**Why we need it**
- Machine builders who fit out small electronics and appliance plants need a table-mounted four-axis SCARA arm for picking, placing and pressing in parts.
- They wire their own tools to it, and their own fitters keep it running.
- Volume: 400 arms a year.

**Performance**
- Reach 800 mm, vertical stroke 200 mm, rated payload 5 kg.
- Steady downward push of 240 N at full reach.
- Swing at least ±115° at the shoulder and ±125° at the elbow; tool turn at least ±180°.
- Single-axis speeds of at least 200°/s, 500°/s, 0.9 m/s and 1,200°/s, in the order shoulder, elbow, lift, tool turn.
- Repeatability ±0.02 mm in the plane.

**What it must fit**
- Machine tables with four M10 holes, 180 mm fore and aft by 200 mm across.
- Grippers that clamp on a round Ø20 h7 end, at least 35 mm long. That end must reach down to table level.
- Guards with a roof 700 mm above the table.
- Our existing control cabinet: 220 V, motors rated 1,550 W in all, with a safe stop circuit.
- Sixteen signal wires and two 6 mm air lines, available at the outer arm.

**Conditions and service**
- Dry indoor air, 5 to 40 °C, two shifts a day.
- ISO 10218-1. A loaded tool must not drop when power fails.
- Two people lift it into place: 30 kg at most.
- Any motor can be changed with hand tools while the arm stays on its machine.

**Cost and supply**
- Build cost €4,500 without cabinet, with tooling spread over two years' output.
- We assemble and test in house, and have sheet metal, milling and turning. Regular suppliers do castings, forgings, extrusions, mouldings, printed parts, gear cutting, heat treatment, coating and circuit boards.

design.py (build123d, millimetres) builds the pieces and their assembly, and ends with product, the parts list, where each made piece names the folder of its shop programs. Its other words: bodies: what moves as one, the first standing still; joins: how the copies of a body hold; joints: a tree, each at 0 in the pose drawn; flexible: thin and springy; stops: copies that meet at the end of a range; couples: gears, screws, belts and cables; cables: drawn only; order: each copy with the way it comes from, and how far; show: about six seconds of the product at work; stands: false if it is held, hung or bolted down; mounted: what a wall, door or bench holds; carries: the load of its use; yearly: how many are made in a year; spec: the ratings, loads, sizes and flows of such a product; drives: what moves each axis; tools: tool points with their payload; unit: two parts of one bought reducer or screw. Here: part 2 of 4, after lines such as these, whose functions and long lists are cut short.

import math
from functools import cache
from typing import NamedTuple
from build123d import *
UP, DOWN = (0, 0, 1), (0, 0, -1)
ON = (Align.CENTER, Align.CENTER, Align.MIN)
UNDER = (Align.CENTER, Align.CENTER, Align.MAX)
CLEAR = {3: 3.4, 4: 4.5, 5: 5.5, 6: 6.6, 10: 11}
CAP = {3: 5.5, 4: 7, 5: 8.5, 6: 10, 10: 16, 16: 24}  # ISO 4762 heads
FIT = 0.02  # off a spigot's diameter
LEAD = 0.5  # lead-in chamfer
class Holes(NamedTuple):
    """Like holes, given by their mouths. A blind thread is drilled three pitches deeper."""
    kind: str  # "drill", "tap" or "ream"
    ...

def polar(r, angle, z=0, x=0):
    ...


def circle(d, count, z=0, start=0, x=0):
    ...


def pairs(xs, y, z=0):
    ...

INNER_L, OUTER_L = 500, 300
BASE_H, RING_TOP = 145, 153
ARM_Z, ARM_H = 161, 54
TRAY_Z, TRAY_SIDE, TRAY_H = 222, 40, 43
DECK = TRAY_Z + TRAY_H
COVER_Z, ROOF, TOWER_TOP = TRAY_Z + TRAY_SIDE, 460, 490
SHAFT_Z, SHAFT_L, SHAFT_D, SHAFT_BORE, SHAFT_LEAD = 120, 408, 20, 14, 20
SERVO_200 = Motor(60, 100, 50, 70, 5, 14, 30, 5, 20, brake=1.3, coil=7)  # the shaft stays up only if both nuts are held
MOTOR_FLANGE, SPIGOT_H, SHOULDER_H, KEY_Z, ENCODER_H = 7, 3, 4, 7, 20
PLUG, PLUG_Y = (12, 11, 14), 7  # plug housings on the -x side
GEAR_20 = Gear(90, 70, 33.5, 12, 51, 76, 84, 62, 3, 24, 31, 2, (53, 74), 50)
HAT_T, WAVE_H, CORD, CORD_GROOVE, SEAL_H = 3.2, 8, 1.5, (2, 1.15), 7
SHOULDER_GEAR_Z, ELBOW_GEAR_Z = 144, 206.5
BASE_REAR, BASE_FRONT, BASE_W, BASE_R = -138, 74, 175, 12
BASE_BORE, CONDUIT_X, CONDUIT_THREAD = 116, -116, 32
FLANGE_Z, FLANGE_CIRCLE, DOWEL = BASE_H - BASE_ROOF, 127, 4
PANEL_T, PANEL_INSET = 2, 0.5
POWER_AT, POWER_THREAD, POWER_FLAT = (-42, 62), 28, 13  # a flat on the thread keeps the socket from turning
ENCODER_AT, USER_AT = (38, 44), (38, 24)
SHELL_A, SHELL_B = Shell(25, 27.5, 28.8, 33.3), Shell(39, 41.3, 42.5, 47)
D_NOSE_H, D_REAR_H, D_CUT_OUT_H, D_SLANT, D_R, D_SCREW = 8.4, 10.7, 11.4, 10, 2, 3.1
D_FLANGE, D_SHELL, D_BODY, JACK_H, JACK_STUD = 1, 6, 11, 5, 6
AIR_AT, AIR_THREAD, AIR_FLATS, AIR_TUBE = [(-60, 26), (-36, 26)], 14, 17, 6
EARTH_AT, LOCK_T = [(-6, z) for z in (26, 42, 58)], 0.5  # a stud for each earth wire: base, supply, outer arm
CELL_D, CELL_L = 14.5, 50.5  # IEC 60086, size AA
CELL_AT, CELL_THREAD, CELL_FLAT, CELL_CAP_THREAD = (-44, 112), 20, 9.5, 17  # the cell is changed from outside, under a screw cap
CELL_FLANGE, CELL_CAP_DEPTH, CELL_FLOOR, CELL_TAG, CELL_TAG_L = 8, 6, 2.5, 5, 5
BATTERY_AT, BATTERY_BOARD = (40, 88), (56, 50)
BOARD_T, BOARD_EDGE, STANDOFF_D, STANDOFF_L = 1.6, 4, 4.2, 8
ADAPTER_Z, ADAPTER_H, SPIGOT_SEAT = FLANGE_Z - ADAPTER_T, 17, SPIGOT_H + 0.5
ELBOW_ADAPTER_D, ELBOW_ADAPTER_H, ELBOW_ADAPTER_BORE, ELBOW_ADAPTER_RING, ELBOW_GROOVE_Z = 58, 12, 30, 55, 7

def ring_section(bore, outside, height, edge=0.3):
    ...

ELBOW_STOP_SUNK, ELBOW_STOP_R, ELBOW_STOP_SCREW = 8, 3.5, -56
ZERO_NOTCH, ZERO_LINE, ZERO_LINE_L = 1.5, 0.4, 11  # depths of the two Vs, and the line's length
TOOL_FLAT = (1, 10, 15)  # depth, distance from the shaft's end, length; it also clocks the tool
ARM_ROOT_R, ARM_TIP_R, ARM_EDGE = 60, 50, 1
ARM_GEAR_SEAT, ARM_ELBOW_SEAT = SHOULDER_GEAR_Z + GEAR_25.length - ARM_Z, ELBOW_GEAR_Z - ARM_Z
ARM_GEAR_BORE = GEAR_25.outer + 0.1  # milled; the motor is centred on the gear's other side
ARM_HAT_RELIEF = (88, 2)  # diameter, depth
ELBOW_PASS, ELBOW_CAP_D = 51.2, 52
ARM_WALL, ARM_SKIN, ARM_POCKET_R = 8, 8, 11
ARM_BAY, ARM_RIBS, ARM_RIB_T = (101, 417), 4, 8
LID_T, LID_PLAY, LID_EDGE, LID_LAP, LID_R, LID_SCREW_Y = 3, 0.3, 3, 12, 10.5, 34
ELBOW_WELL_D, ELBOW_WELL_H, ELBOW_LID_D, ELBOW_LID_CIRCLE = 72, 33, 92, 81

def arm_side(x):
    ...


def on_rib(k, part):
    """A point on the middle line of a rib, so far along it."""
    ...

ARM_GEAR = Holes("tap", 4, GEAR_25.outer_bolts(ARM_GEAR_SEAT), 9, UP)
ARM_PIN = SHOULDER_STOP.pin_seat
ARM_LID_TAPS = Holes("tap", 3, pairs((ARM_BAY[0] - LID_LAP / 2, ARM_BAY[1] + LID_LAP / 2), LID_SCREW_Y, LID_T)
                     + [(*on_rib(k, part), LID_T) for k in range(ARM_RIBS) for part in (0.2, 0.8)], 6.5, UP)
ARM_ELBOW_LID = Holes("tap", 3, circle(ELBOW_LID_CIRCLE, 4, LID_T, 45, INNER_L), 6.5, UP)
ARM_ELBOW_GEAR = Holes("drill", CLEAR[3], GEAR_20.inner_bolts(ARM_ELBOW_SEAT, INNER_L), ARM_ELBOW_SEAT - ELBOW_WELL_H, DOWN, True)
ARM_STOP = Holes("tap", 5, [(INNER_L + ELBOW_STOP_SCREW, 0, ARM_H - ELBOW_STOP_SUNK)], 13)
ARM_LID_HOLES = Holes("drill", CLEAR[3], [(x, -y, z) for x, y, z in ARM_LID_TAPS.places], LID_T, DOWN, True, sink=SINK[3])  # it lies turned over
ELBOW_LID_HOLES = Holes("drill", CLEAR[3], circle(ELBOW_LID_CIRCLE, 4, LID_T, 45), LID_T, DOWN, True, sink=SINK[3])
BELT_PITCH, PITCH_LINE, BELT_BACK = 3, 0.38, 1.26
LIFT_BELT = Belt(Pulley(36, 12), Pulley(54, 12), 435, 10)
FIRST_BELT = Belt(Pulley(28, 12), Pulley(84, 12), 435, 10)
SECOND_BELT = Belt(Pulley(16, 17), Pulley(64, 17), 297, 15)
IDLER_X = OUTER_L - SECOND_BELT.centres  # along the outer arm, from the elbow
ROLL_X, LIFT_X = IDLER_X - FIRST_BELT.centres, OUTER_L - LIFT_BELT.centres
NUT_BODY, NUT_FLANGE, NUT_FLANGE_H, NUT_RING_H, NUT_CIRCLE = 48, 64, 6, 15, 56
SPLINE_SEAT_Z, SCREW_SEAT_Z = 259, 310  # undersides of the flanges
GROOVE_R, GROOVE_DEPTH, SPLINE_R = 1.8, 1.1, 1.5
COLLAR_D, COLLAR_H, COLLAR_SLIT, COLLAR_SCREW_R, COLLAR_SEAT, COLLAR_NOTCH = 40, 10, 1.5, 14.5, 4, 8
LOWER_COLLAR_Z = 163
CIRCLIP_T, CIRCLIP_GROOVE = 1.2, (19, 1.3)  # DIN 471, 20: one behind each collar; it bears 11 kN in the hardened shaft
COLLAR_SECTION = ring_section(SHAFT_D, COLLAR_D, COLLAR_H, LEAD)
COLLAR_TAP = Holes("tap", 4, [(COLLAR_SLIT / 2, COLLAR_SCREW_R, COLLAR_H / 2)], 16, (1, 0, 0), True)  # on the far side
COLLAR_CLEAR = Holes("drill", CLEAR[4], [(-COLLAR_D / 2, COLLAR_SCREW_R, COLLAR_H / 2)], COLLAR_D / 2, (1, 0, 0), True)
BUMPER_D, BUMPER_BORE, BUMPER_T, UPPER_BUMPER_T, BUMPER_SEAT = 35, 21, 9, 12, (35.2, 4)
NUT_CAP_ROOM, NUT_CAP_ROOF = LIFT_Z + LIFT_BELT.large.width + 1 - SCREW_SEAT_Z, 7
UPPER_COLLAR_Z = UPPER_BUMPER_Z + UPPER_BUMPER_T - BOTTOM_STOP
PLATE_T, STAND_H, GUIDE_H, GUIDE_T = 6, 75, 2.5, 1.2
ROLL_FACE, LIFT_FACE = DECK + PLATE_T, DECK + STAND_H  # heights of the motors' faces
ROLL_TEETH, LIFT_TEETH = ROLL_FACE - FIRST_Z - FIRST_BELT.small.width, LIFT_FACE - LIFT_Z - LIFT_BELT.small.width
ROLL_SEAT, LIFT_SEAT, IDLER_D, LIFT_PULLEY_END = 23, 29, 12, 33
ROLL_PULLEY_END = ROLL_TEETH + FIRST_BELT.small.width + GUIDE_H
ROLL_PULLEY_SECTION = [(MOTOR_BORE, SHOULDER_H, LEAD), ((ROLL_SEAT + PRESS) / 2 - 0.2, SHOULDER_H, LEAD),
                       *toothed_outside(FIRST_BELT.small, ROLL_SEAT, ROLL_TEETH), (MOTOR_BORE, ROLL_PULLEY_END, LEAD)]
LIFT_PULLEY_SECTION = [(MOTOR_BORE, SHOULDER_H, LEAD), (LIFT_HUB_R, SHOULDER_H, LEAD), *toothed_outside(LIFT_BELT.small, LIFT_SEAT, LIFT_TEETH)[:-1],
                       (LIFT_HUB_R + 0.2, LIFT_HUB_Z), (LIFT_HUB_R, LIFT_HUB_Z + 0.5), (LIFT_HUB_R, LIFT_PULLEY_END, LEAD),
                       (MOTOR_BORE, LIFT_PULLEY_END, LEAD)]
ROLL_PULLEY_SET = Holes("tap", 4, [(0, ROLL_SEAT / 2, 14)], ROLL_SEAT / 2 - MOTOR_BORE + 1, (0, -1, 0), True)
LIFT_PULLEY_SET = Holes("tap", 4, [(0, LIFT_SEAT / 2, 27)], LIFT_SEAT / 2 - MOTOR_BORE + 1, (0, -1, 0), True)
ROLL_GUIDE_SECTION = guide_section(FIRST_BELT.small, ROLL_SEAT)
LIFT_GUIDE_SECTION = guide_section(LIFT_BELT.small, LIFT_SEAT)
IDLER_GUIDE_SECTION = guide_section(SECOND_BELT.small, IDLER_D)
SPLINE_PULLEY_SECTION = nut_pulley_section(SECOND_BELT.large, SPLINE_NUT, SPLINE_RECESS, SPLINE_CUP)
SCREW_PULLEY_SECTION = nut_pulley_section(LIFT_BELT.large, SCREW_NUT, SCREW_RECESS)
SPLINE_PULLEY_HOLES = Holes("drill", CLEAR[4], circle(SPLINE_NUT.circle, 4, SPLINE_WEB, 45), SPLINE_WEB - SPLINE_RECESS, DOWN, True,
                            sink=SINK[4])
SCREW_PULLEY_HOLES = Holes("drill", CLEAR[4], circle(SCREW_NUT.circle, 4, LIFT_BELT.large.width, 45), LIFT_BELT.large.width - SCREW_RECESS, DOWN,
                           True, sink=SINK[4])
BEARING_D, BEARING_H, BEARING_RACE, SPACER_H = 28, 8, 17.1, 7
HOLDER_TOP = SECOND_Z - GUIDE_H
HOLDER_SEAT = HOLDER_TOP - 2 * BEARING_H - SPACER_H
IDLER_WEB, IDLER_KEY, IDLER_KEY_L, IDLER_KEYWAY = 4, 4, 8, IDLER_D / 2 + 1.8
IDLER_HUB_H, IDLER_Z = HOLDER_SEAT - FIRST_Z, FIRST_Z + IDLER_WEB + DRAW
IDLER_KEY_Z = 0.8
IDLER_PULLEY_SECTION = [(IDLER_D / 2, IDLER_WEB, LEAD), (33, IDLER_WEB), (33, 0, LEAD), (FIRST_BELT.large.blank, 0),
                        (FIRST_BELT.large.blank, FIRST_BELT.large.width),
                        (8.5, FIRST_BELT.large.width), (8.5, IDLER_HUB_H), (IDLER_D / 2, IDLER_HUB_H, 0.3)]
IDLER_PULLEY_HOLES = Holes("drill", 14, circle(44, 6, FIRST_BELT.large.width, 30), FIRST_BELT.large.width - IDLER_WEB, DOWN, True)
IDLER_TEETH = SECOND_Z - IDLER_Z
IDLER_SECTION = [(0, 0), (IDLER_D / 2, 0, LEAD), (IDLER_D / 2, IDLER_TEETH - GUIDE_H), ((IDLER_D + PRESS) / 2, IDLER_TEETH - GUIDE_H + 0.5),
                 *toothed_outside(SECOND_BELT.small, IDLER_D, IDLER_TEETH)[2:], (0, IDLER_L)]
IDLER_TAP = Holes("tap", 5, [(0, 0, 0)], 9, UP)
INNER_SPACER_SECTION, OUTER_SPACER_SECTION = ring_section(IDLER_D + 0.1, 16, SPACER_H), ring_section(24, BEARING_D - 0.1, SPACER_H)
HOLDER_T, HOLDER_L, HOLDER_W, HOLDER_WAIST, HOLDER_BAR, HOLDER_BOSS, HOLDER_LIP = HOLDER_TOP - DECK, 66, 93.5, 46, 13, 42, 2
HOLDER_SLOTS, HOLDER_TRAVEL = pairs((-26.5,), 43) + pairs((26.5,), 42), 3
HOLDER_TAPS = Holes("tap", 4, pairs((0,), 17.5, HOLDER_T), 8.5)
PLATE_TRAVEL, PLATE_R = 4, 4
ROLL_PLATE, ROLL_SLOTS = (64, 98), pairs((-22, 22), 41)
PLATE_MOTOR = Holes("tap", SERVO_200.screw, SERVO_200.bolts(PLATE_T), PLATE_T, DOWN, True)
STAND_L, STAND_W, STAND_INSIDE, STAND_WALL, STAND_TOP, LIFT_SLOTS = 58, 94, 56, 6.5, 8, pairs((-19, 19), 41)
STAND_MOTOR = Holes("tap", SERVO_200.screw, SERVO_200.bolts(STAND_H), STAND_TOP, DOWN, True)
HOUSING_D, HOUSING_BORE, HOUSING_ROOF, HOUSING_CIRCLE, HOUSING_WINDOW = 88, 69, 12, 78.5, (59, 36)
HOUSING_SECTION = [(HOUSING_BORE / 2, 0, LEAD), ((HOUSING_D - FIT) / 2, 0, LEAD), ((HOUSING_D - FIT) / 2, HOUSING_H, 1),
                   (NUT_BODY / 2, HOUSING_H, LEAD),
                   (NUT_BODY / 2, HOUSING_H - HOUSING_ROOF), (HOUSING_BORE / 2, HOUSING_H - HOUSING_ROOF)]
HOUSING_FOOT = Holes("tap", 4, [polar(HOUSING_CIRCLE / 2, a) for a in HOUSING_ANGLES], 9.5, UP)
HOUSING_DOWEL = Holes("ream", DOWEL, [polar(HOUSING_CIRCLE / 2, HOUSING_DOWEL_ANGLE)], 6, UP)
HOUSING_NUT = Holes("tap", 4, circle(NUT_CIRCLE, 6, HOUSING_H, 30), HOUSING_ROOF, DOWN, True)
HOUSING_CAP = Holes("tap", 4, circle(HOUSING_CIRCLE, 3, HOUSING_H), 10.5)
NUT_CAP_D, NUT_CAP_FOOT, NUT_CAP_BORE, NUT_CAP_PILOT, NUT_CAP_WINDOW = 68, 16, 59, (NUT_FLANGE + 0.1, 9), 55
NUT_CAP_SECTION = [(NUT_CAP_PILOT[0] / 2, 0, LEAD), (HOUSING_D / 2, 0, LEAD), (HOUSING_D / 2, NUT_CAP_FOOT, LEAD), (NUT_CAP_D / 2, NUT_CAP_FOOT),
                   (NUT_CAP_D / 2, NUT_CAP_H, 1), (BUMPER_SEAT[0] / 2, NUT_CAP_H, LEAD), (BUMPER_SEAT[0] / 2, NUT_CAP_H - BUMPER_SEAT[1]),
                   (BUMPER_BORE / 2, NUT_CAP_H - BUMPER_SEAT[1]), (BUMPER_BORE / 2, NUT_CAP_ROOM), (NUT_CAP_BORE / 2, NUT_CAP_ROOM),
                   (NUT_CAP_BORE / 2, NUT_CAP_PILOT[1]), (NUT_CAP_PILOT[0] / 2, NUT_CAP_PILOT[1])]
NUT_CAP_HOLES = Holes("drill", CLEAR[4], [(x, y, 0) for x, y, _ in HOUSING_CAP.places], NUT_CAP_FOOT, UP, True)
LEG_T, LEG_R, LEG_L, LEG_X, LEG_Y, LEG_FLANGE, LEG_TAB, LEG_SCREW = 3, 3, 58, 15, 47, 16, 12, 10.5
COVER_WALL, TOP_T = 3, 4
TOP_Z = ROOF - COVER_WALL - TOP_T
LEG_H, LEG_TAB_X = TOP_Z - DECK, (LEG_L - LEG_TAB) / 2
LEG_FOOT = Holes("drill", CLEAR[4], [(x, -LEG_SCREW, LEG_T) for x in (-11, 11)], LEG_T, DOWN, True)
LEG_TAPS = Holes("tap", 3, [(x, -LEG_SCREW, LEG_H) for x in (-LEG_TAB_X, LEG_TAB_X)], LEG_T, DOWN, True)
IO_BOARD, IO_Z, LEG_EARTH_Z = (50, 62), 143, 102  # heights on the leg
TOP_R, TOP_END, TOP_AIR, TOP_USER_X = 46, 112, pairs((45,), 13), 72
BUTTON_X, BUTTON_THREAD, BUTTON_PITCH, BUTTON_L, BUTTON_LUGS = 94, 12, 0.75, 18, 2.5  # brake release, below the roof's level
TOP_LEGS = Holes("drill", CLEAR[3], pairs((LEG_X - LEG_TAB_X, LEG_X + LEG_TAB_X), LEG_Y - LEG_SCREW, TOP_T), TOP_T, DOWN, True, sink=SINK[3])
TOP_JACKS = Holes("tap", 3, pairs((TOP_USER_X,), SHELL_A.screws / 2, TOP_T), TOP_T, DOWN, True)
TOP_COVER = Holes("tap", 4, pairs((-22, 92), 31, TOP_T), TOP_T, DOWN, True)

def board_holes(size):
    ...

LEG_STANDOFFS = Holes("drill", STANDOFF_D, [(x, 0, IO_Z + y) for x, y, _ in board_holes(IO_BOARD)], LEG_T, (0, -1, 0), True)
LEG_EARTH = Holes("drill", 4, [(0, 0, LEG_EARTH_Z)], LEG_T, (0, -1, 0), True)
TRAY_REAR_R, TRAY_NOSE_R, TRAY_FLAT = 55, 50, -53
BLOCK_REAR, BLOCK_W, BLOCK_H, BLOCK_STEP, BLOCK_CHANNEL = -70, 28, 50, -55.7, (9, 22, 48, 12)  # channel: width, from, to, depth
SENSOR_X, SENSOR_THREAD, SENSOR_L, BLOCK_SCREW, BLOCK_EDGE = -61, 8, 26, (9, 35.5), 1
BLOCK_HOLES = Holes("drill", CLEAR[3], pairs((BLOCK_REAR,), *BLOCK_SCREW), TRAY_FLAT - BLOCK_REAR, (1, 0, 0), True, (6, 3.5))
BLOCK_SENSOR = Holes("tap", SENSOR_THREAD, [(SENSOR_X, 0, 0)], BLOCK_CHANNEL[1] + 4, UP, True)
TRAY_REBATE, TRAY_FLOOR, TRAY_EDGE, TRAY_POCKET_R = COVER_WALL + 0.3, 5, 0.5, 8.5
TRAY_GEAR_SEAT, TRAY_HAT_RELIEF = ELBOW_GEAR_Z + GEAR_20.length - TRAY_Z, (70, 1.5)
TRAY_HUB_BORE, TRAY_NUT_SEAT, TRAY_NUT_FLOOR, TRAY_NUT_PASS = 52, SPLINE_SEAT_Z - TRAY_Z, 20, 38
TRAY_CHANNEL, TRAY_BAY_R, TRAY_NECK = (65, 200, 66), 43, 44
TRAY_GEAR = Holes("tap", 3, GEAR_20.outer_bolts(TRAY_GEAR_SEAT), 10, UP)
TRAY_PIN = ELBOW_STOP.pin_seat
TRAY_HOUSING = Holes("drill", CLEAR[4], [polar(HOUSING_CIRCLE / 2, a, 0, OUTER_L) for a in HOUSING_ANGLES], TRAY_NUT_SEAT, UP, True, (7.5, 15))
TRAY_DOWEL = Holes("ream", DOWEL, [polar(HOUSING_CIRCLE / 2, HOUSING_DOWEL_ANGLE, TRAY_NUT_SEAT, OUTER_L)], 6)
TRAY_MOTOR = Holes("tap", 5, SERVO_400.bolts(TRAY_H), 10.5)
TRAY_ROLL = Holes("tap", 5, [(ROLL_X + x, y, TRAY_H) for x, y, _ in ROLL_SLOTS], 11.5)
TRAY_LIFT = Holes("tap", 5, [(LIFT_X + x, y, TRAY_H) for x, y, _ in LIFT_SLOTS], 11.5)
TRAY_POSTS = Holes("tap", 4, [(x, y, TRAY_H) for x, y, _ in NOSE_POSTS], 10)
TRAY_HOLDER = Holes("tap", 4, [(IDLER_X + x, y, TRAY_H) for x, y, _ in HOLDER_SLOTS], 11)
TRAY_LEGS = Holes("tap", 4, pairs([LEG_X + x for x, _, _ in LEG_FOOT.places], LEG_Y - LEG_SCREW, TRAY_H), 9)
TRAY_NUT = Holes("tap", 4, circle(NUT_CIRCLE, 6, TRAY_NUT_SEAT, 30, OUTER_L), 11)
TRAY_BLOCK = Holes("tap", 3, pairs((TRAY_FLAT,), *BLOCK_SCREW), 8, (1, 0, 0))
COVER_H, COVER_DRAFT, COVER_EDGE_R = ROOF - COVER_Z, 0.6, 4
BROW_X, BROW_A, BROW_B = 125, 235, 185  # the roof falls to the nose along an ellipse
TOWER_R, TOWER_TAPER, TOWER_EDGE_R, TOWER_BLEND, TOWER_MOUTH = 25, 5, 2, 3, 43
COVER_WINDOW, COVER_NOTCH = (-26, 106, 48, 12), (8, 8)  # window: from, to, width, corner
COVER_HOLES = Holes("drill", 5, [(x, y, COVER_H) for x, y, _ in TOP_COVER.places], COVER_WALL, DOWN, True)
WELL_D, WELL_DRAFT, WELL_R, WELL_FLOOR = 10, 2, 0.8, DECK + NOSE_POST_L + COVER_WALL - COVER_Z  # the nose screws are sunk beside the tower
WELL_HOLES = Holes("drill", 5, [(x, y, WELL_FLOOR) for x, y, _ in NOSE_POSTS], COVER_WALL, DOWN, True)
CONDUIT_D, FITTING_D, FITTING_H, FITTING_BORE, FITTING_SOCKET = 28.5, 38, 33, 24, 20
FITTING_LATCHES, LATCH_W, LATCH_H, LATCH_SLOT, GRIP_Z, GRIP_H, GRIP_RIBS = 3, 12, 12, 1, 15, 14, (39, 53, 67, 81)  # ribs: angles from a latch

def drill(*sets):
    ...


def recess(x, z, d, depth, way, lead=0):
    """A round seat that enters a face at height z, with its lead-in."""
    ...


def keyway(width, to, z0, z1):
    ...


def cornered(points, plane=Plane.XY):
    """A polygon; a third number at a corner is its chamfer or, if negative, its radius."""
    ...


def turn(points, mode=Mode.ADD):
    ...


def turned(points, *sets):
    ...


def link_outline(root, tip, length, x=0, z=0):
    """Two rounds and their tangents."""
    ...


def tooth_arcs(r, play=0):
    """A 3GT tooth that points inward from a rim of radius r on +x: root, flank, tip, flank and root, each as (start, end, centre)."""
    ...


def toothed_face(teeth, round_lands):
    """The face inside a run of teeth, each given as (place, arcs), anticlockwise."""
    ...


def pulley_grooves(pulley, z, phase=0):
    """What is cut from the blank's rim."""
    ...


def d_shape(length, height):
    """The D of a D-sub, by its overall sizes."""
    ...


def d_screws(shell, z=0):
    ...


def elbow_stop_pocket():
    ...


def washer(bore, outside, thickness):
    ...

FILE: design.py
def make_upper_bumper():
    return washer(BUMPER_BORE, BUMPER_D, UPPER_BUMPER_T)


# ---- Inner arm
def arm_outline():
    return link_outline(ARM_ROOT_R, ARM_TIP_R, INNER_L)


def arm_bay(lap, edge):
    """The corners of a field that laps over the bay's ends and keeps its distance from the arm's sides."""
    x0, x1 = ARM_BAY[0] - lap, ARM_BAY[1] + lap
    return [(x0, edge - arm_side(x0)), (x1, edge - arm_side(x1)), (x1, arm_side(x1) - edge), (x0, arm_side(x0) - edge)]


def arm_pockets():
    bay = cornered(arm_bay(0, ARM_WALL))
    with BuildSketch() as pockets:
        add(bay)
        for k in range(ARM_RIBS):
            SlotCenterPoint(on_rib(k, 0.5), on_rib(k, 1), ARM_RIB_T, mode=Mode.SUBTRACT)
        fillet(pockets.vertices(), ARM_POCKET_R)
    return pockets.sketch.faces().sort_by(Axis.X)


def arm_lid_outline(play=0):
    return cornered([(*corner, play - LID_R) for corner in arm_bay(LID_LAP - play, LID_EDGE + play)])


def make_inner_arm():
    with BuildPart() as arm:
        extrude(arm_outline(), ARM_H, UP)
        chamfer(arm.edges().filter_by(Plane.XY), ARM_EDGE)
        recess(0, 0, ARM_GEAR_BORE, ARM_GEAR_SEAT, UP, LEAD)
        recess(0, ARM_GEAR_SEAT, *ARM_HAT_RELIEF, UP)
        extrude(arm_lid_outline(), LID_T, UP, mode=Mode.SUBTRACT)
        for pocket in arm_pockets():
            extrude(pocket, ARM_H - ARM_SKIN, UP, mode=Mode.SUBTRACT)
        recess(INNER_L, 0, ELBOW_LID_D, LID_T, UP)
        recess(INNER_L, 0, ELBOW_WELL_D, ELBOW_WELL_H, UP)
        recess(INNER_L, ARM_H, GEAR_20.spline, ARM_H - ARM_ELBOW_SEAT, DOWN, LEAD)
        recess(INNER_L, ARM_H, ELBOW_PASS, ARM_H, DOWN)
        recess(INNER_L, ELBOW_WELL_H, ELBOW_CAP_D, SEAL_H, UP, LEAD)
        extrude(elbow_stop_pocket(), ELBOW_STOP_SUNK, DOWN, mode=Mode.SUBTRACT)
        drill(ARM_GEAR, ARM_PIN, ARM_LID_TAPS, ARM_ELBOW_LID, ARM_ELBOW_GEAR, ARM_STOP)
        extrude(cornered([(-ZERO_NOTCH, 0), (ZERO_NOTCH, 0), (0, ZERO_NOTCH)], Plane.YZ), ARM_ROOT_R, (-1, 0, 0), mode=Mode.SUBTRACT)
    return arm.part


def make_arm_lid():
    with BuildPart() as lid:
        extrude(arm_lid_outline(LID_PLAY), LID_T, UP)
        drill(ARM_LID_HOLES)
    return lid.part


def make_elbow_lid():
    with BuildPart() as lid:
        Cylinder(ELBOW_LID_D / 2 - LID_PLAY, LID_T, align=ON)
        drill(ELBOW_LID_HOLES)
    return lid.part


# ---- Outer arm
def tray_outline(inset=0, z=0, flat=True):
    rounds = link_outline(TRAY_REAR_R - inset, TRAY_NOSE_R - inset, OUTER_L)
    with BuildSketch(Plane.XY.offset(z)) as outline:
        add(rounds)
        if flat:
            with Locations((TRAY_FLAT, 0)):
                Rectangle(TRAY_REAR_R, 2 * TRAY_REAR_R, align=(Align.MAX, Align.CENTER), mode=Mode.SUBTRACT)
    return outline.sketch


def tray_pocket():
    x0, x1, width = TRAY_CHANNEL
    belt_way = link_outline(18, TRAY_BAY_R, IDLER_X - ROLL_X, ROLL_X)
    with BuildSketch() as pocket:
        add(belt_way)
        with Locations(((x0 + x1) / 2, 0)):
            RectangleRounded(x1 - x0, width, TRAY_POCKET_R)
    return pocket.sketch


def tray_neck():
    with BuildSketch() as neck:
        with Locations((IDLER_X + TRAY_BAY_R, 0)):
            Rectangle(TRAY_BAY_R, TRAY_NECK)
    return neck.sketch


def make_tray():
    with BuildPart() as tray:
        extrude(tray_outline(), TRAY_SIDE, UP)
        chamfer(tray.edges().group_by(Axis.Z)[0], TRAY_EDGE)
        extrude(tray_outline(TRAY_REBATE, flat=False), TRAY_H, UP)
        recess(0, 0, GEAR_20.outer, TRAY_GEAR_SEAT, UP, LEAD)
        recess(0, TRAY_GEAR_SEAT, *TRAY_HAT_RELIEF, UP)
        recess(0, TRAY_H, ELBOW_ADAPTER_D, ELBOW_ADAPTER_H, DOWN, 2 * LEAD)
        recess(0, TRAY_H, TRAY_HUB_BORE, TRAY_H, DOWN)
        extrude(Pos(0, 0, TRAY_FLOOR) * tray_pocket(), TRAY_H, UP, mode=Mode.SUBTRACT)
        extrude(Pos(0, 0, TRAY_NUT_SEAT) * tray_neck(), TRAY_H, UP, mode=Mode.SUBTRACT)
        recess(OUTER_L, TRAY_H, HOUSING_D, TRAY_H - TRAY_NUT_SEAT, DOWN, LEAD)
        recess(OUTER_L, TRAY_NUT_SEAT, NUT_BODY, TRAY_NUT_SEAT - TRAY_NUT_FLOOR, DOWN, LEAD)
        recess(OUTER_L, TRAY_H, TRAY_NUT_PASS, TRAY_H, DOWN)
        drill(TRAY_GEAR, TRAY_PIN, TRAY_HOUSING, TRAY_DOWEL, TRAY_MOTOR, TRAY_ROLL, TRAY_LIFT, TRAY_POSTS, TRAY_HOLDER, TRAY_LEGS, TRAY_NUT,
              TRAY_BLOCK)
    return tray.part


def block_channel():
    """The way of the sensor's lead, seen from the tray."""
    width, z0, z1, _ = BLOCK_CHANNEL
    with BuildSketch(Plane.YZ.offset(TRAY_FLAT)) as channel:
        with Locations((0, (z0 + z1) / 2)):
            RectangleRounded(width, z1 - z0, 3.5)
    return channel.sketch


def make_sensor_block():
    side = [(BLOCK_REAR, 0), (TRAY_FLAT, 0), (TRAY_FLAT, TRAY_SIDE - 0.3), (BLOCK_STEP, TRAY_SIDE - 0.3), (BLOCK_STEP, BLOCK_H),
            (BLOCK_REAR, BLOCK_H)]
    with BuildPart() as block:
        extrude(cornered(side, Plane.XZ), BLOCK_W / 2, both=True)
        chamfer(block.edges().filter_by(Axis.X).group_by(Axis.Z)[-1], BLOCK_EDGE)
        chamfer(block.faces().sort_by(Axis.X)[0].edges(), BLOCK_EDGE)
        extrude(block_channel(), BLOCK_CHANNEL[3] + 1, (-1, 0, 0), mode=Mode.SUBTRACT)
        drill(BLOCK_HOLES, BLOCK_SENSOR)
    return block.part


def make_nut_housing():
    with BuildPart() as housing:
        turn(HOUSING_SECTION)
        Box(HOUSING_D, *HOUSING_WINDOW, align=(Align.MAX, Align.CENTER, Align.MIN), mode=Mode.SUBTRACT)
        drill(HOUSING_FOOT, HOUSING_DOWEL, HOUSING_NUT, HOUSING_CAP)
    return housing.part


def make_nut_cap():
    with BuildPart() as cap:
        turn(NUT_CAP_SECTION)
        Box(HOUSING_D, NUT_CAP_WINDOW, NUT_CAP_ROOM, align=(Align.MAX, Align.CENTER, Align.MIN), mode=Mode.SUBTRACT)  # for the belt
        drill(NUT_CAP_HOLES)
    return cap.part


def nut_pulley(section, pulley, holes):
    with BuildPart() as piece:
        turn(section)
        drill(holes)
        extrude(pulley_grooves(pulley, 0, 0.5), pulley.width, UP, mode=Mode.SUBTRACT)
    return piece.part


def make_spline_pulley():
    return nut_pulley(SPLINE_PULLEY_SECTION, SECOND_BELT.large, SPLINE_PULLEY_HOLES)


def make_screw_pulley():
    return nut_pulley(SCREW_PULLEY_SECTION, LIFT_BELT.large, SCREW_PULLEY_HOLES)


def make_roll_pulley():
    with BuildPart() as pulley:
        turn(ROLL_PULLEY_SECTION)
        extrude(pulley_grooves(FIRST_BELT.small, ROLL_TEETH), FIRST_BELT.small.width, UP, mode=Mode.SUBTRACT)
        keyway(SERVO_200.key, SERVO_200.keyway, SHOULDER_H, ROLL_PULLEY_END)
        drill(ROLL_PULLEY_SET)
    return pulley.part


def make_lift_pulley():
    with BuildPart() as pulley:
        turn(LIFT_PULLEY_SECTION)
        extrude(pulley_grooves(LIFT_BELT.small, LIFT_TEETH), LIFT_BELT.small.width, UP, mode=Mode.SUBTRACT)
        keyway(SERVO_200.key, SERVO_200.keyway, SHOULDER_H, LIFT_PULLEY_END)
        drill(LIFT_PULLEY_SET)
    return pulley.part


def make_idler_pulley():
    with BuildPart() as pulley:
        turn(IDLER_PULLEY_SECTION)
        keyway(IDLER_KEY, IDLER_KEYWAY, IDLER_WEB, IDLER_HUB_H)
        drill(IDLER_PULLEY_HOLES)
        extrude(pulley_grooves(FIRST_BELT.large, 0, 0.5), FIRST_BELT.large.width, UP, mode=Mode.SUBTRACT)
    return pulley.part


def key_outline(width, length, z, x):
    """A round-ended key that begins at height z, on a floor x from the axis."""
    with BuildSketch(Plane.YZ.offset(x)) as outline:
        with Locations((0, z + length / 2)):
            SlotOverall(length, width, rotation=90)
    return outline.sketch


def make_idler_shaft():
    with BuildPart() as shaft:
        turn(IDLER_SECTION)
        extrude(pulley_grooves(SECOND_BELT.small, IDLER_TEETH), SECOND_BELT.small.width, UP, mode=Mode.SUBTRACT)
        extrude(key_outline(IDLER_KEY, IDLER_KEY_L, IDLER_KEY_Z, IDLER_KEYWAY - 0.2 - IDLER_KEY), IDLER_KEY, mode=Mode.SUBTRACT)
        drill(IDLER_TAP)
    return shaft.part


def make_roll_guide():
    return turned(ROLL_GUIDE_SECTION)


def make_lift_guide():
    return turned(LIFT_GUIDE_SECTION)


def make_idler_guide():
    return turned(IDLER_GUIDE_SECTION)


def make_inner_spacer():
    return turned(INNER_SPACER_SECTION)


def make_outer_spacer():
    return turned(OUTER_SPACER_SECTION)


def slots(places, travel, width):
    with BuildSketch() as row:
        with Locations(*places):
            SlotCenterToCenter(travel, width)
    return row.sketch


def holder_outline():
    x, y, waist, bar = HOLDER_L / 2, HOLDER_W / 2, HOLDER_WAIST / 2, HOLDER_W / 2 - HOLDER_BAR
    half = [(x, -y, -2), (x, -bar, -2), (waist, -bar, -7), (waist, bar, -7), (x, bar, -2), (x, y, -2)]
    return cornered(half + [(-a, -b, r) for a, b, r in half])


def make_idler_holder():
    with BuildPart() as holder:
        extrude(holder_outline(), HOLDER_T, UP)
        Cylinder(HOLDER_BOSS / 2, DECK - HOLDER_SEAT + HOLDER_LIP, align=UNDER)
        recess(0, HOLDER_T, BEARING_D, HOLDER_TOP - HOLDER_SEAT, DOWN, LEAD)
        recess(0, HOLDER_T, BEARING_D - 4, HOLDER_TOP - HOLDER_SEAT + HOLDER_LIP, DOWN)
        extrude(slots(HOLDER_SLOTS, HOLDER_TRAVEL, CLEAR[4]), HOLDER_T, UP, mode=Mode.SUBTRACT)
        drill(HOLDER_TAPS)
    return holder.part


def make_roll_plate():
    with BuildPart() as plate:
        with BuildSketch():
            RectangleRounded(*ROLL_PLATE, PLATE_R)
            Circle(SERVO_200.spigot / 2, mode=Mode.SUBTRACT)
        extrude(amount=PLATE_T)
        extrude(slots(ROLL_SLOTS, PLATE_TRAVEL, CLEAR[5]), PLATE_T, UP, mode=Mode.SUBTRACT)
        drill(PLATE_MOTOR)
    return plate.part


def stand_section(stock=0):
    """The lift plate's extrusion, as (y, z[, -radius]); stock is for facing the top and the feet."""
    inside, outside, foot = STAND_INSIDE / 2, STAND_INSIDE / 2 + STAND_WALL, STAND_W / 2
    half = [(inside, STAND_H - STAND_TOP, -0.6), (inside, -stock), (foot, -stock), (foot, PLATE_T, -1), (outside, PLATE_T, -1.5),
            (outside, STAND_H + stock)]
    return half + [(-y, *rest) for y, *rest in reversed(half)]

def make_lift_plate():
    with BuildPart() as plate:
        extrude(cornered(stand_section(), Plane.YZ), STAND_L / 2, both=True)
        recess(0, STAND_H, SERVO_200.spigot, STAND_TOP, DOWN, LEAD)
        extrude(slots(LIFT_SLOTS, PLATE_TRAVEL, CLEAR[5]), PLATE_T, UP, mode=Mode.SUBTRACT)
        drill(STAND_MOTOR)
    return plate.part


def make_collar():
    with BuildPart() as collar:
        turn(COLLAR_SECTION)
        Box(COLLAR_SLIT, COLLAR_D, COLLAR_H, align=(Align.CENTER, Align.MIN, Align.MIN), mode=Mode.SUBTRACT)
        with BuildSketch(Plane.YZ.offset(-COLLAR_SEAT)):  # room for the screw's head
            SlotCenterPoint((COLLAR_D / 2, COLLAR_H / 2), (COLLAR_SCREW_R, COLLAR_H / 2), COLLAR_NOTCH)
        extrude(amount=-COLLAR_D / 2, mode=Mode.SUBTRACT)
        drill(COLLAR_CLEAR, COLLAR_TAP)
    return collar.part


def make_bracket_leg():
    out, t = -(LEG_R + LEG_T), LEG_T
    section = [(-LEG_FLANGE, 0), (0, 0, out), (0, LEG_H, out), (-LEG_FLANGE, LEG_H), (-LEG_FLANGE, LEG_H - t), (-t, LEG_H - t, -LEG_R),
               (-t, t, -LEG_R), (-LEG_FLANGE, t)]
    with BuildPart() as leg:
        extrude(cornered(section, Plane.YZ), LEG_L / 2, both=True)
        with Locations((0, 0, LEG_H)):  # the driver passes between the two tabs
            Box(LEG_L - 2 * LEG_TAB, 2 * LEG_FLANGE, 4 * LEG_T, align=UNDER, mode=Mode.SUBTRACT)
        drill(LEG_FOOT, LEG_TAPS, LEG_STANDOFFS, LEG_EARTH)
    return leg.part


def make_top_panel():
    user = d_shape(SHELL_A.cut_out, D_CUT_OUT_H)
    with BuildPart() as panel:
        with BuildSketch():
            Circle(TOP_R)
            Rectangle(TOP_END, 2 * TOP_R, align=(Align.MIN, Align.CENTER))
            fillet(vertices().group_by(Axis.X)[-1], 8)
            Circle(CONDUIT_THREAD / 2 + 0.25, mode=Mode.SUBTRACT)
            with Locations(*TOP_AIR):
                Circle(AIR_THREAD / 2 + 0.25, mode=Mode.SUBTRACT)
            with Locations(Location((TOP_USER_X, 0), 90)):
                add(user, mode=Mode.SUBTRACT)
            with Locations((BUTTON_X, 0)):
                Circle(BUTTON_THREAD / 2 + 0.15, mode=Mode.SUBTRACT)
        extrude(amount=TOP_T)
        drill(TOP_LEGS, TOP_JACKS, TOP_COVER)
    return panel.part


@cache
def cover_body(wall=0):
    """The cover's outer shape or, less a wall, the room in it."""
    foot, top, rear = -BROW_B, COVER_H - wall, -2 * TRAY_REAR_R
    brow_z, tower_h = COVER_H - BROW_B, TOWER_TOP - COVER_Z - wall
    neck = TOWER_R - wall + wall * math.tan(math.radians(TOWER_TAPER))
    with BuildPart() as body:
        extrude(tray_outline(wall, flat=False), COVER_H + 1, UP, taper=COVER_DRAFT)
        with BuildSketch(Plane.XZ):
            with BuildLine():
                EllipticalCenterArc((BROW_X, brow_z), BROW_A - wall, BROW_B - wall, start_angle=0, arc_size=90)
                Polyline((BROW_X, top), (rear, top), (rear, foot), (BROW_X + BROW_A - wall, foot), (BROW_X + BROW_A - wall, brow_z))
            make_face()
        extrude(amount=2 * TRAY_REAR_R, both=True, mode=Mode.INTERSECT)
        raised = [e for e in body.edges() if e.bounding_box().min.Z > 1]
        fillet([e for e in raised if not (e.geom_type == GeomType.LINE and abs((e % 0).Y) > 0.9)], COVER_EDGE_R - wall)  # round the roof
        with Locations((OUTER_L, 0, tower_h)):
            Cone(neck + (tower_h - brow_z) * math.tan(math.radians(TOWER_TAPER)), neck, tower_h - brow_z, align=UNDER)
        seams = [(e, e.bounding_box()) for e in body.edges(Select.LAST).filter_by(GeomType.BSPLINE)]
        fillet([e for e, box in seams if box.size.Y < 3 * TOWER_R and box.min.X > OUTER_L - 2 * TOWER_R], TOWER_BLEND + wall)  # the tower's foot
        if not wall:
            fillet(body.edges().sort_by(Axis.Z)[-1], TOWER_EDGE_R)
        well, deep = WELL_D / 2 + wall, 2 * WELL_D
        with Locations(*[(x, y, z - wall) for x, y, z in WELL_HOLES.places]):
            Cone(well, well + deep * math.tan(math.radians(WELL_DRAFT)), deep, align=ON, mode=Mode.SUBTRACT)
        if not wall:
            fillet(body.edges(Select.LAST).filter_by(GeomType.CIRCLE).group_by(Axis.Z)[0], WELL_R)  # the wells' floors
    return body.part


def cover_openings():
    """What the core leaves open: the panel's window, the tower's mouth, the screw holes and the notch of the sensor's lead."""
    x0, x1, width, r = COVER_WINDOW
    half, high = COVER_NOTCH[0] / 2, COVER_NOTCH[1]
    with BuildPart() as steel:
        with BuildSketch(Plane.XY.offset(COVER_H)):
            with Locations(((x0 + x1) / 2, 0)):
                RectangleRounded(x1 - x0, width, r)
        extrude(amount=-COVER_WALL)
        with Locations(*COVER_HOLES.places, *WELL_HOLES.places):
            Cylinder(COVER_HOLES.size / 2, COVER_WALL, align=UNDER)
        with Locations((OUTER_L, 0, TOWER_TOP - COVER_Z)):
            Cylinder(TOWER_MOUTH / 2, COVER_WALL, align=UNDER)
        extrude(cornered([(-half - 0.5, 0), (half + 0.5, 0), (half, high, -2), (-half, high, -2)], Plane.YZ.offset(-TRAY_REAR_R)), COVER_WALL + 1,
                (1, 0, 0))
    return steel.part


def make_cover():
    outside, room, openings = cover_body(), cover_body(COVER_WALL), cover_openings()
    with BuildPart() as cover:
        add(outside)
        add(room, mode=Mode.SUBTRACT)
        add(openings, mode=Mode.SUBTRACT)
    return cover.part


def board(size):
    with BuildPart() as bare:
        with BuildSketch():
            RectangleRounded(*size, 2)
            with Locations(*board_holes(size)):
                Circle(1.6, mode=Mode.SUBTRACT)
        extrude(amount=BOARD_T)
    return bare.part


def make_battery_board():
    return board(BATTERY_BOARD)


def make_io_board():
    return board(IO_BOARD)


# ---- Bought units, drawn to their catalogue sizes
def motor_bore(motor):
    """The rotor's half section: core, journals, shoulder and shaft."""
    core, journal, rear = motor.square / 4, motor.shaft / 2 + 2, ENCODER_H - motor.length
    return [(0, rear - 8), (4, rear - 8), (4, rear + 2), (journal, rear + 2), (journal, rear + 10), (core, rear + 10), (core, -12), (journal, -12),
            (journal, SHOULDER_H), (motor.shaft / 2 - FIT / 2, SHOULDER_H), (motor.shaft / 2 - FIT / 2, motor.shaft_l, LEAD), (0, motor.shaft_l)]


def motor_plugs(motor):
    """Middles of the plugs."""
    x, rear = -(motor.square + PLUG[0]) / 2, ENCODER_H - motor.length
    return {"power": (x, PLUG_Y, rear + 16), "encoder": (x, -PLUG_Y, rear + 2 - ENCODER_H / 2), "brake": (x, PLUG_Y, rear + 34)}


def motor_profile(motor, z):
    """The body's square, relieved at the corners for the screws."""
    with BuildSketch(Plane.XY.offset(z)) as profile:
        Rectangle(motor.square, motor.square)
        with PolarLocations(motor.circle / 2 + 3, 4, 45):
            SlotCenterToCenter(6, 2 * motor.screw + 0.6, mode=Mode.SUBTRACT)
    return profile.sketch


@cache
def make_motor(motor):
    rear, journal = ENCODER_H - motor.length, motor.shaft / 2 + 2
    with BuildPart() as case:
        with BuildSketch():
            Rectangle(motor.square, motor.square)
            Circle(motor.circle / 2 + motor.screw + 1.5, mode=Mode.INTERSECT)
        extrude(amount=-MOTOR_FLANGE)
        extrude(motor_profile(motor, -MOTOR_FLANGE), -rear - MOTOR_FLANGE, DOWN)
        Cylinder((motor.spigot - FIT) / 2, SPIGOT_H, align=ON)
        with Locations(*[motor_plugs(motor)[plug] for plug in ("power", "brake")[:1 + bool(motor.brake)]]):
            Box(*PLUG)
        recess(0, SPIGOT_H, 2 * journal + 0.06, SPIGOT_H - rear, DOWN)
        recess(0, -11.9, motor.square / 2 + 1, -rear - 21.8, DOWN)
        drill(Holes("drill", CLEAR[motor.screw], motor.bolts(), MOTOR_FLANGE, DOWN, True))
    return case.part


@cache
def make_encoder(motor):
    rear = ENCODER_H - motor.length
    with BuildPart() as cap:
        extrude(motor_profile(motor, rear), ENCODER_H, DOWN)
        chamfer(cap.edges().group_by(Axis.Z)[0].filter_by(GeomType.LINE).sort_by(SortBy.LENGTH)[-4:], 1)
        with Locations(motor_plugs(motor)["encoder"]):
            Box(*PLUG)
        recess(0, rear, motor.square / 2, ENCODER_H - 4, DOWN)
    return cap.part


def key_floor(motor):
    return motor.keyway - 0.2 - motor.key


@cache
def make_rotor(motor):
    with BuildPart() as rotor:
        turn(motor_bore(motor))
        extrude(key_outline(motor.key, motor.key_l, KEY_Z, key_floor(motor)), motor.key, mode=Mode.SUBTRACT)
        drill(Holes("tap", 5, [(0, 0, motor.shaft_l)], 11))
    return rotor.part


def make_key(width, length, z, floor):  # DIN 6885 A
    with BuildPart() as key:
        extrude(key_outline(width - FIT, length - 0.1, z + 0.05, floor), width)
    return key.part


def groove(bore, z, way):
    r = (bore + CORD) / 2
    return [(r - CORD_GROOVE[0] / 2, z), (r + CORD_GROOVE[0] / 2, z), (r + CORD_GROOVE[0] / 2, z + way * CORD_GROOVE[1]),
            (r - CORD_GROOVE[0] / 2, z + way * CORD_GROOVE[1])]


def make_circular_spline(gear):
    with BuildPart() as spline:
        turn([(gear.cup / 2 + 0.1, 0), ((gear.spline - FIT) / 2, 0, LEAD), ((gear.spline - FIT) / 2, gear.spline_h),
              (gear.cup / 2 + 0.1, gear.spline_h)])
        turn(groove(gear.o_rings[0], 0, 1), Mode.SUBTRACT)
        drill(Holes("drill", CLEAR[gear.screw], gear.inner_bolts(0), gear.spline_h, UP, True))
    return spline.part


def raceway(gear, play=0):
    """The V between the bearing's rings, where the crossed rollers run."""
    r, mid = gear.race / 2 + play, (gear.ring_z + gear.length - HAT_T) / 2
    return [(r - 2, mid - 2), (r, mid), (r - 2, mid + 2)]


def make_inner_race(gear):
    r, top = gear.race / 2 - 2, gear.length - HAT_T - LEAD
    section = [(gear.cup / 2 + 1, gear.spline_h), (r, gear.spline_h), *raceway(gear), (r, top), (gear.cup / 2 + 1, top)]
    return turned(section, Holes("tap", gear.screw, gear.inner_bolts(gear.spline_h), 11, UP))


def make_outer_race(gear):
    r, rim, top = gear.race / 2 - 1.95, (gear.outer - FIT) / 2, gear.length - HAT_T
    section = [(r, gear.ring_z), (rim, gear.ring_z, LEAD), (rim, top), (r, top), *raceway(gear, 0.05)[::-1]]
    return turned(section, Holes("drill", CLEAR[gear.screw], gear.outer_bolts(gear.ring_z), top - gear.ring_z, UP, True))


def make_flexspline(gear):
    cup, rim, z, hat = gear.cup / 2, (gear.outer - FIT) / 2, gear.length - HAT_T, gear.o_rings[1] / 2 - 1.5
    with BuildPart() as spline:
        turn([(cup - 0.7, 1), (cup, 1), (cup, z), (rim, z), (rim, gear.length, LEAD), (hat, gear.length), (hat, z + 0.7), (cup - 0.7, z + 0.7)])
        turn(groove(gear.o_rings[1], gear.length, -1), Mode.SUBTRACT)
        drill(Holes("drill", CLEAR[gear.screw], gear.outer_bolts(z), HAT_T, UP, True))
    return spline.part


def make_wave_generator(gear):  # its oval cam and thin ball bearing are one round ring
    r = gear.cup / 2 - 0.75
    section = [(gear.hub / 2, 0, LEAD), (r - 4.5, 0), (r - 4.5, 1), (r - 1.5, 1), (r - 1.5, 0), (r, 0, 0.3), (r, WAVE_H, 0.3), (r - 1.5, WAVE_H),
               (r - 1.5, WAVE_H - 1),
               (r - 4.5, WAVE_H - 1), (r - 4.5, WAVE_H), (gear.hub / 2, WAVE_H)]
    return turned(section, Holes("drill", CLEAR[3], circle(gear.hub_circle, 4, 0, 45), WAVE_H, UP, True))


def make_o_ring(bore):
    with BuildPart() as ring:
        Torus((bore + CORD) / 2, CORD / 2)
    return ring.part


def make_seal(shaft, outside):  # DIN 3760 A
    a, b = shaft / 2, outside / 2
    return turned([(a + 1.5, 0), (b, 0, LEAD), (b, SEAL_H), (b - 1.5, SEAL_H), (b - 1.5, 2), (a + 2.5, 2), (a + 2, 6), (a + 0.6, 6), (a - 0.2, 4.5)])


def make_elbow_cap():  # an end cover for a DIN 3760 seat, its closed face outward
    r = ELBOW_CAP_D / 2
    return turned([(0, 0), (r, 0), (r, SEAL_H, LEAD), (r - 1.5, SEAL_H), (r - 1.5, 1.5), (0, 1.5)])


def make_shaft():
    """Hollow; the screw's groove runs out at the top, where the nuts go on, and both spline grooves run the whole length. The tool clamps on its lower 20 h7 end."""
    start = LOWER_COLLAR_Z + COLLAR_H - SHAFT_Z
    turns = math.ceil((SHAFT_L + GROOVE_R - start) / SHAFT_LEAD)
    r = SHAFT_D / 2 + GROOVE_R - GROOVE_DEPTH
    path = Helix(SHAFT_LEAD, SHAFT_LEAD, r)
    one_turn = sweep(Plane.XZ * Pos(r, 0) * Circle(GROOVE_R), path, is_frenet=True)
    with BuildPart() as shaft:
        turn(ring_section(SHAFT_BORE, SHAFT_D - FIT, SHAFT_L, LEAD))
        for k in range(turns):
            with Locations(Location((0, 0, start + k * SHAFT_LEAD), (0, 0, 100))):
                add(one_turn, mode=Mode.SUBTRACT)
        with Locations(*circle(SHAFT_D + 1.4, 2)):
            Cylinder(SPLINE_R, SHAFT_L, align=ON, mode=Mode.SUBTRACT)
        floor, width = CIRCLIP_GROOVE[0] / 2, CIRCLIP_GROOVE[1]
        for z in (LOWER_COLLAR_Z - width - SHAFT_Z, UPPER_COLLAR_Z + COLLAR_H - SHAFT_Z):
            turn([(floor, z), (SHAFT_D, z), (SHAFT_D, z + width), (floor, z + width)], Mode.SUBTRACT)
        with Locations((0, SHAFT_D / 2, TOOL_FLAT[1])):
            Box(SHAFT_D, 2 * TOOL_FLAT[0], TOOL_FLAT[2], align=ON, mode=Mode.SUBTRACT)
    return shaft.part


def make_circlip():  # DIN 471
    r = CIRCLIP_GROOVE[0] / 2
    with BuildPart() as clip:
        with BuildSketch():
            with Locations((0, -0.6)):
                Circle(r + 2)
            with Locations((0, r + 1)):
                RectangleRounded(9, 6, 1.5)
            Circle(r, mode=Mode.SUBTRACT)
            Rectangle(1.5, 2 * r, align=(Align.CENTER, Align.MIN), mode=Mode.SUBTRACT)
            with Locations((-2.6, r + 1.8), (2.6, r + 1.8)):
                Circle(1, mode=Mode.SUBTRACT)
        extrude(amount=CIRCLIP_T)
    return clip.part


def make_nut(nut, splined=False):
    """The turning part; z = 0 at the underside of its outer ring's flange."""
    r, bottom, bore = nut.barrel / 2, nut.top - nut.length, SHAFT_D / 2 + 0.02
    with BuildPart() as body:
        turn([(bore, bottom, LEAD), (r, bottom, LEAD), (r, -10), (r + 1.5, -10), (r + 1.5, 1), (r, 1), (r, nut.top - 6),
              ((nut.seat - FIT) / 2, nut.top - 6),
              ((nut.seat - FIT) / 2, nut.top, LEAD), (bore, nut.top, LEAD)])
        if splined:  # the rows of balls
            with Locations(*circle(SHAFT_D + 1.4, 2, bottom + 5)):
                Cylinder(SPLINE_R - 0.03, nut.length - 10, align=ON)
        drill(Holes("tap", 4, circle(nut.circle, 4, nut.top, 45), 9))
    return body.part


def make_nut_ring(nut):
    r, body = nut.barrel / 2 + 0.03, (NUT_BODY - FIT) / 2
    section = [(r, -NUT_RING_H), (body, -NUT_RING_H, LEAD), (body, 0), (NUT_FLANGE / 2, 0), (NUT_FLANGE / 2, NUT_FLANGE_H, 0.3), (r, NUT_FLANGE_H),
               (r, 1.03), (r + 1.5, 1.03), (r + 1.5, -10.03), (r, -10.03)]
    return turned(section, Holes("drill", CLEAR[4], circle(NUT_CIRCLE, 6, 0, 30), NUT_FLANGE_H, UP, True))


def make_belt(belt):
    """The small pulley stands at the origin, the large one along +x."""
    a, b, c = belt.small, belt.large, belt.centres
    lean = math.asin((b.pitch_r - a.pitch_r) / c)
    wrap, span = a.pitch_r * (math.pi / 2 - lean), c * math.cos(lean)
    upper, straight = [], 1000
    for k in range(belt.length // BELT_PITCH // 2 + 1):
        s = k * BELT_PITCH
        if s < wrap:
            x, r, angle, run = 0, a.r, math.pi - s / a.pitch_r, 0
        elif s < wrap + span:
            x, r, angle, run = 0, a.r, math.pi / 2 + lean, s - wrap
        else:
            x, r, angle, run = c, b.r, math.pi / 2 + lean - (s - wrap - span) / b.pitch_r, 0
        upper.append((x + r * math.cos(angle) + run * math.cos(lean), r * math.sin(angle) + run * math.sin(lean), math.degrees(angle)))
    places, arcs = upper[::-1] + [(x, -y, -angle) for x, y, angle in upper[1:]], tooth_arcs(straight)
    inside = toothed_face([(Location((x, y), angle) * Pos(-straight, 0), arcs) for x, y, angle in places], False)
    outside = link_outline(a.r + BELT_BACK, b.r + BELT_BACK, c)
    with BuildPart() as loop:
        with BuildSketch():
            add(outside)
            add(inside, mode=Mode.SUBTRACT)
        extrude(amount=belt.width, dir=UP)
    return loop.part


def make_bearing_inner():
    return washer(IDLER_D, BEARING_RACE, BEARING_H)


def make_bearing_outer():
    return turned([(BEARING_RACE / 2 + 0.05, 0), (BEARING_D / 2, 0, 0.3), (BEARING_D / 2, BEARING_H, 0.3), (BEARING_RACE / 2 + 0.05, BEARING_H)])


def hexagon(flats, height, z=0, mode=Mode.ADD):
    extrude(cornered([polar(flats / math.sqrt(3), 60 * k)[:2] for k in range(6)], Plane.XY.offset(z)), abs(height), (0, 0, math.copysign(1, height)),
            mode=mode)


def make_post(d, flats, length, stud, depth=12):
    with BuildPart() as post:
        hexagon(flats, length)
        Cylinder(d / 2, stud, align=UNDER)
        drill(Holes("tap", d, [(0, 0, length)], depth, through=length < 12))
    return post.part


def make_fitting():  # the grip that relieves the cables is left out of its bore
    with BuildPart() as fitting:
        hexagon(36, 5)
        turn([(0, -12), (CONDUIT_THREAD / 2, -12, LEAD), (CONDUIT_THREAD / 2, 5), (FITTING_D / 2 - 0.5, 5), (FITTING_D / 2 - 0.5, FITTING_H, -2),
              (0, FITTING_H)])
        with Locations((0, 0, GRIP_Z)):
            for angle in GRIP_RIBS:
                with PolarLocations(FITTING_D / 2 - 0.5, FITTING_LATCHES, angle):
                    Box(1.6, 2.5, GRIP_H, align=ON)
            with PolarLocations(FITTING_D / 2, FITTING_LATCHES):  # a slot round three sides frees each latch
                with Locations(*pairs((0,), (LATCH_W - LATCH_SLOT) / 2)):
                    Box(6, LATCH_SLOT, LATCH_H, align=ON, mode=Mode.SUBTRACT)
                with Locations((0, 0, LATCH_H)):
                    Box(6, LATCH_W, LATCH_SLOT, align=UNDER, mode=Mode.SUBTRACT)
        recess(0, FITTING_H, CONDUIT_D + 0.5, FITTING_SOCKET, DOWN)
        recess(0, FITTING_H, FITTING_BORE, FITTING_H + 12, DOWN)
    return fitting.part


def make_hex_nut(d, flats, height):
    with BuildPart() as nut:
        hexagon(flats, height)
        Cylinder(d / 2, height, align=ON, mode=Mode.SUBTRACT)
    return nut.part


def make_air_fitting():
    with BuildPart() as fitting:
        hexagon(AIR_FLATS, 4)
        turn([(2, -14), (AIR_THREAD / 2, -14, LEAD), (AIR_THREAD / 2, 14), (4, 14), (4, 16), (6.5, 16), (6.5, 18, 0.5), (2, 18)])
        recess(0, 18, AIR_TUBE, 12, DOWN)
        recess(0, -14, AIR_TUBE, 12, UP)
    return fitting.part


def make_power_socket():
    section = [(0, -16), (POWER_THREAD / 2, -16, LEAD), (POWER_THREAD / 2, 0), (18, 0), (18, 3, 0.5), (15, 3), (15, 18, 0.5), (13, 18), (13, 7),
               (0, 7)]
    with BuildPart() as socket:
        turn(section)
        with Locations((0, 13, 7)):  # key
            Box(2.5, 3, 10, align=ON)
        with Locations(*circle(19, 13, 7, 270)):
            Cylinder(0.8, 8, align=ON)
        with Locations(*circle(8, 4, 7, 45)):  # the shoulder's phases and the earth
            Cylinder(1.2, 8, align=ON)
        with Locations((0, POWER_FLAT, 0)):
            Box(POWER_THREAD, 2, 16, align=(Align.CENTER, Align.MIN, Align.MAX), mode=Mode.SUBTRACT)
    return socket.part


def make_button():
    """z = 0 is the panel's outer face."""
    r = BUTTON_THREAD / 2
    with BuildPart() as button:
        turn([(0, -14), (r - 1, -14), (r - 1, -10), (r, -10, LEAD), (r, 0), (r + 1, 0), (r + 1, 1.5, LEAD), (4.5, 1.5), (4.5, 2.5, -0.5), (0, 2.5)])
        with Locations(*pairs((0,), BUTTON_LUGS, -BUTTON_L)):
            Box(2.8, 0.8, BUTTON_L - 14, align=ON)
    return button.part


def make_lock_washer():  # DIN 6798 A, as pressed flat
    with BuildPart() as ring:
        with BuildSketch():
            Circle(4)
            Circle(2.15, mode=Mode.SUBTRACT)
            with PolarLocations(4, 11):
                Rectangle(1.8, 0.4, mode=Mode.SUBTRACT)
        extrude(amount=LOCK_T)
    return ring.part


def make_d_socket(shell):
    """Mounted from the front: z = 0 is the panel's outer face."""
    with BuildPart() as socket:
        with BuildSketch():
            RectangleRounded(shell.screws + 6, 12.5, 1)
        extrude(amount=D_FLANGE)
        extrude(d_shape(shell.nose, D_NOSE_H), D_FLANGE + D_SHELL, UP)
        extrude(d_shape(shell.rear, D_REAR_H), D_BODY, DOWN)
        extrude(Pos(0, 0, D_FLANGE + 1) * d_shape(shell.nose - 1.6, D_NOSE_H - 1.6), D_SHELL, UP, mode=Mode.SUBTRACT)
        drill(Holes("drill", D_SCREW, d_screws(shell), D_FLANGE, UP, True))
    return socket.part


def make_cell():
    return turned([(0, 0), (CELL_D / 2, 0, 0.5), (CELL_D / 2, CELL_L - 1, 0.5), (2.5, CELL_L - 1), (2.5, CELL_L), (0, CELL_L)])


def make_cell_holder():  # z = 0 is the panel's outer face; its contact springs are left out
    r, end = CELL_THREAD / 2, CELL_FLANGE - CELL_L - CELL_FLOOR
    with BuildPart() as holder:
        turn([(0, end), (r - 1, end, LEAD), (r - 1, -10), (r, -10, LEAD), (r, 0), (r + 2, 0), (r + 2, CELL_FLANGE, LEAD), (0, CELL_FLANGE)])
        recess(0, CELL_FLANGE, CELL_D + 0.4, CELL_L, DOWN)
        recess(0, CELL_FLANGE, CELL_CAP_THREAD, CELL_CAP_DEPTH + 2, DOWN)
        with Locations((0, CELL_FLAT, 0)):
            Box(CELL_THREAD, 2, 10, align=(Align.CENTER, Align.MIN, Align.MAX), mode=Mode.SUBTRACT)
        with Locations(*pairs((0,), CELL_TAG, end)):
            Box(2.8, 0.8, CELL_TAG_L, align=UNDER)
    return holder.part


def make_cell_cap():
    r, bore, head = CELL_CAP_THREAD / 2, CELL_D / 2 + 0.2, 5
    with BuildPart() as cap:
        turn([(bore, -CELL_CAP_DEPTH), (r, -CELL_CAP_DEPTH, LEAD), (r, 0), (r + 2.5, 0), (r + 2.5, head, 1), (0, head), (0, 0), (bore, 0)])
        with Locations((0, 0, head)):  # for a coin
            Box(CELL_CAP_THREAD, 2.5, 2.5, align=UNDER, mode=Mode.SUBTRACT)
    return cap.part


def make_sensor():
    return turned([(0, 0), (SENSOR_THREAD / 2, 0, LEAD), (SENSOR_THREAD / 2, SENSOR_L - 2), (2.5, SENSOR_L - 2), (2.5, SENSOR_L), (0, SENSOR_L)])


@cache
def make_screw(standard, d, length):
    r, tip = d / 2, [(0, -length), (d / 2, -length, min(0.1 * d, 0.6))]
    head_r, head_h = {"ISO4762": (CAP[d] / 2, d), "ISO7380": (0.95 * d, 0.55 * d),
                      "ISO7045": ({3: 2.8, 4: 4}.get(d), {3: 2.4, 4: 3.1}.get(d)),
                      "ISO10642": (1.12 * d, 0), "ISO4026": (r, 0)}[standard]
    if standard == "ISO10642":
        head = [(r, r - head_r), (head_r, 0)]
    elif standard == "ISO4026":
        head = [(r, 0)]
    else:
        head = [(r, 0), (head_r, 0), (head_r, head_h, 0.1 * d if standard == "ISO4762" else -0.8 * head_h)]
    with BuildPart() as screw:
        turn([*tip, *head, (0, head_h)])
        if standard == "ISO7045":
            with Locations((0, 0, head_h)):
                Box(d, 0.2 * d, 0.4 * d, align=UNDER, mode=Mode.SUBTRACT)
                Box(0.2 * d, d, 0.4 * d, align=UNDER, mode=Mode.SUBTRACT)
        else:
            hexagon((0.8 if standard == "ISO4762" else 0.6 if standard != "ISO4026" else 0.5) * d, -0.45 * d, head_h, Mode.SUBTRACT)
    return screw.part


def make_dowel(d, length):
    return turned([(0, 0), (d / 2, 0, 0.1 * d), (d / 2, length, 0.1 * d), (0, length)])


def make_stud():
    return turned([(0, 0), (2, 0), (2, 12, 0.45), (0, 12)])


# ---- Where the pieces stand
def at(x, z, turn=0):
    return Location((x, 0, z), (0, 0, turn))


FLIP = Rot(180, 0, 0)
FRONT = Plane((BASE_FRONT, 0, 0), (0, 1, 0), (1, 0, 0)).location
REAR = Plane((BASE_REAR, 0, 0), (0, -1, 0), (-1, 0, 0)).location
FLANGE, ADAPTER, SHOULDER_GEAR = at(0, FLANGE_Z), at(0, ADAPTER_Z), at(0, SHOULDER_GEAR_Z)
ARM, TRAY, ELBOW_GEAR, ELBOW_MOTOR = at(0, ARM_Z), at(INNER_L, TRAY_Z), at(INNER_L, ELBOW_GEAR_Z), at(INNER_L, DECK) * FLIP
ARM_LID, ELBOW_LID = at(0, ARM_Z + LID_T) * FLIP, at(INNER_L, ARM_Z + LID_T) * FLIP
TOOL_X = INNER_L + OUTER_L
SHOULDER_BLOCK, ELBOW_BLOCK = at(0, BASE_H), at(INNER_L, ARM_Z + ARM_H - ELBOW_STOP_SUNK)
ROLL_PLATE_AT, LIFT_PLATE_AT = at(INNER_L + ROLL_X, DECK), at(INNER_L + LIFT_X, DECK)
ROLL_MOTOR, LIFT_MOTOR = at(INNER_L + ROLL_X, ROLL_FACE) * FLIP, at(INNER_L + LIFT_X, LIFT_FACE) * FLIP
ROLL_CASE, LIFT_CASE = ROLL_MOTOR * Rot(0, 0, -90), LIFT_MOTOR * Rot(0, 0, 90)  # plugs to the sides
HOLDER, IDLER = at(INNER_L + IDLER_X, DECK), at(INNER_L + IDLER_X, IDLER_Z)
SPLINE, SCREW = at(TOOL_X, SPLINE_SEAT_Z), at(TOOL_X, SCREW_SEAT_Z)
COLLARS = [at(TOOL_X, z, 20) for z in (LOWER_COLLAR_Z, UPPER_COLLAR_Z)]
LEGS = [Location((INNER_L + LEG_X, side * LEG_Y, DECK), (0, 0, 90 - 90 * side)) for side in (1, -1)]
TOP, COVER = at(INNER_L, TOP_Z), at(INNER_L, COVER_Z)
TOP_USER, REAR_USER, REAR_ENCODER = TOP * at(TOP_USER_X, TOP_T, 90), REAR * Pos(*USER_AT, PANEL_T), REAR * Pos(*ENCODER_AT, PANEL_T)
BUTTON = TOP * at(BUTTON_X, TOP_T)
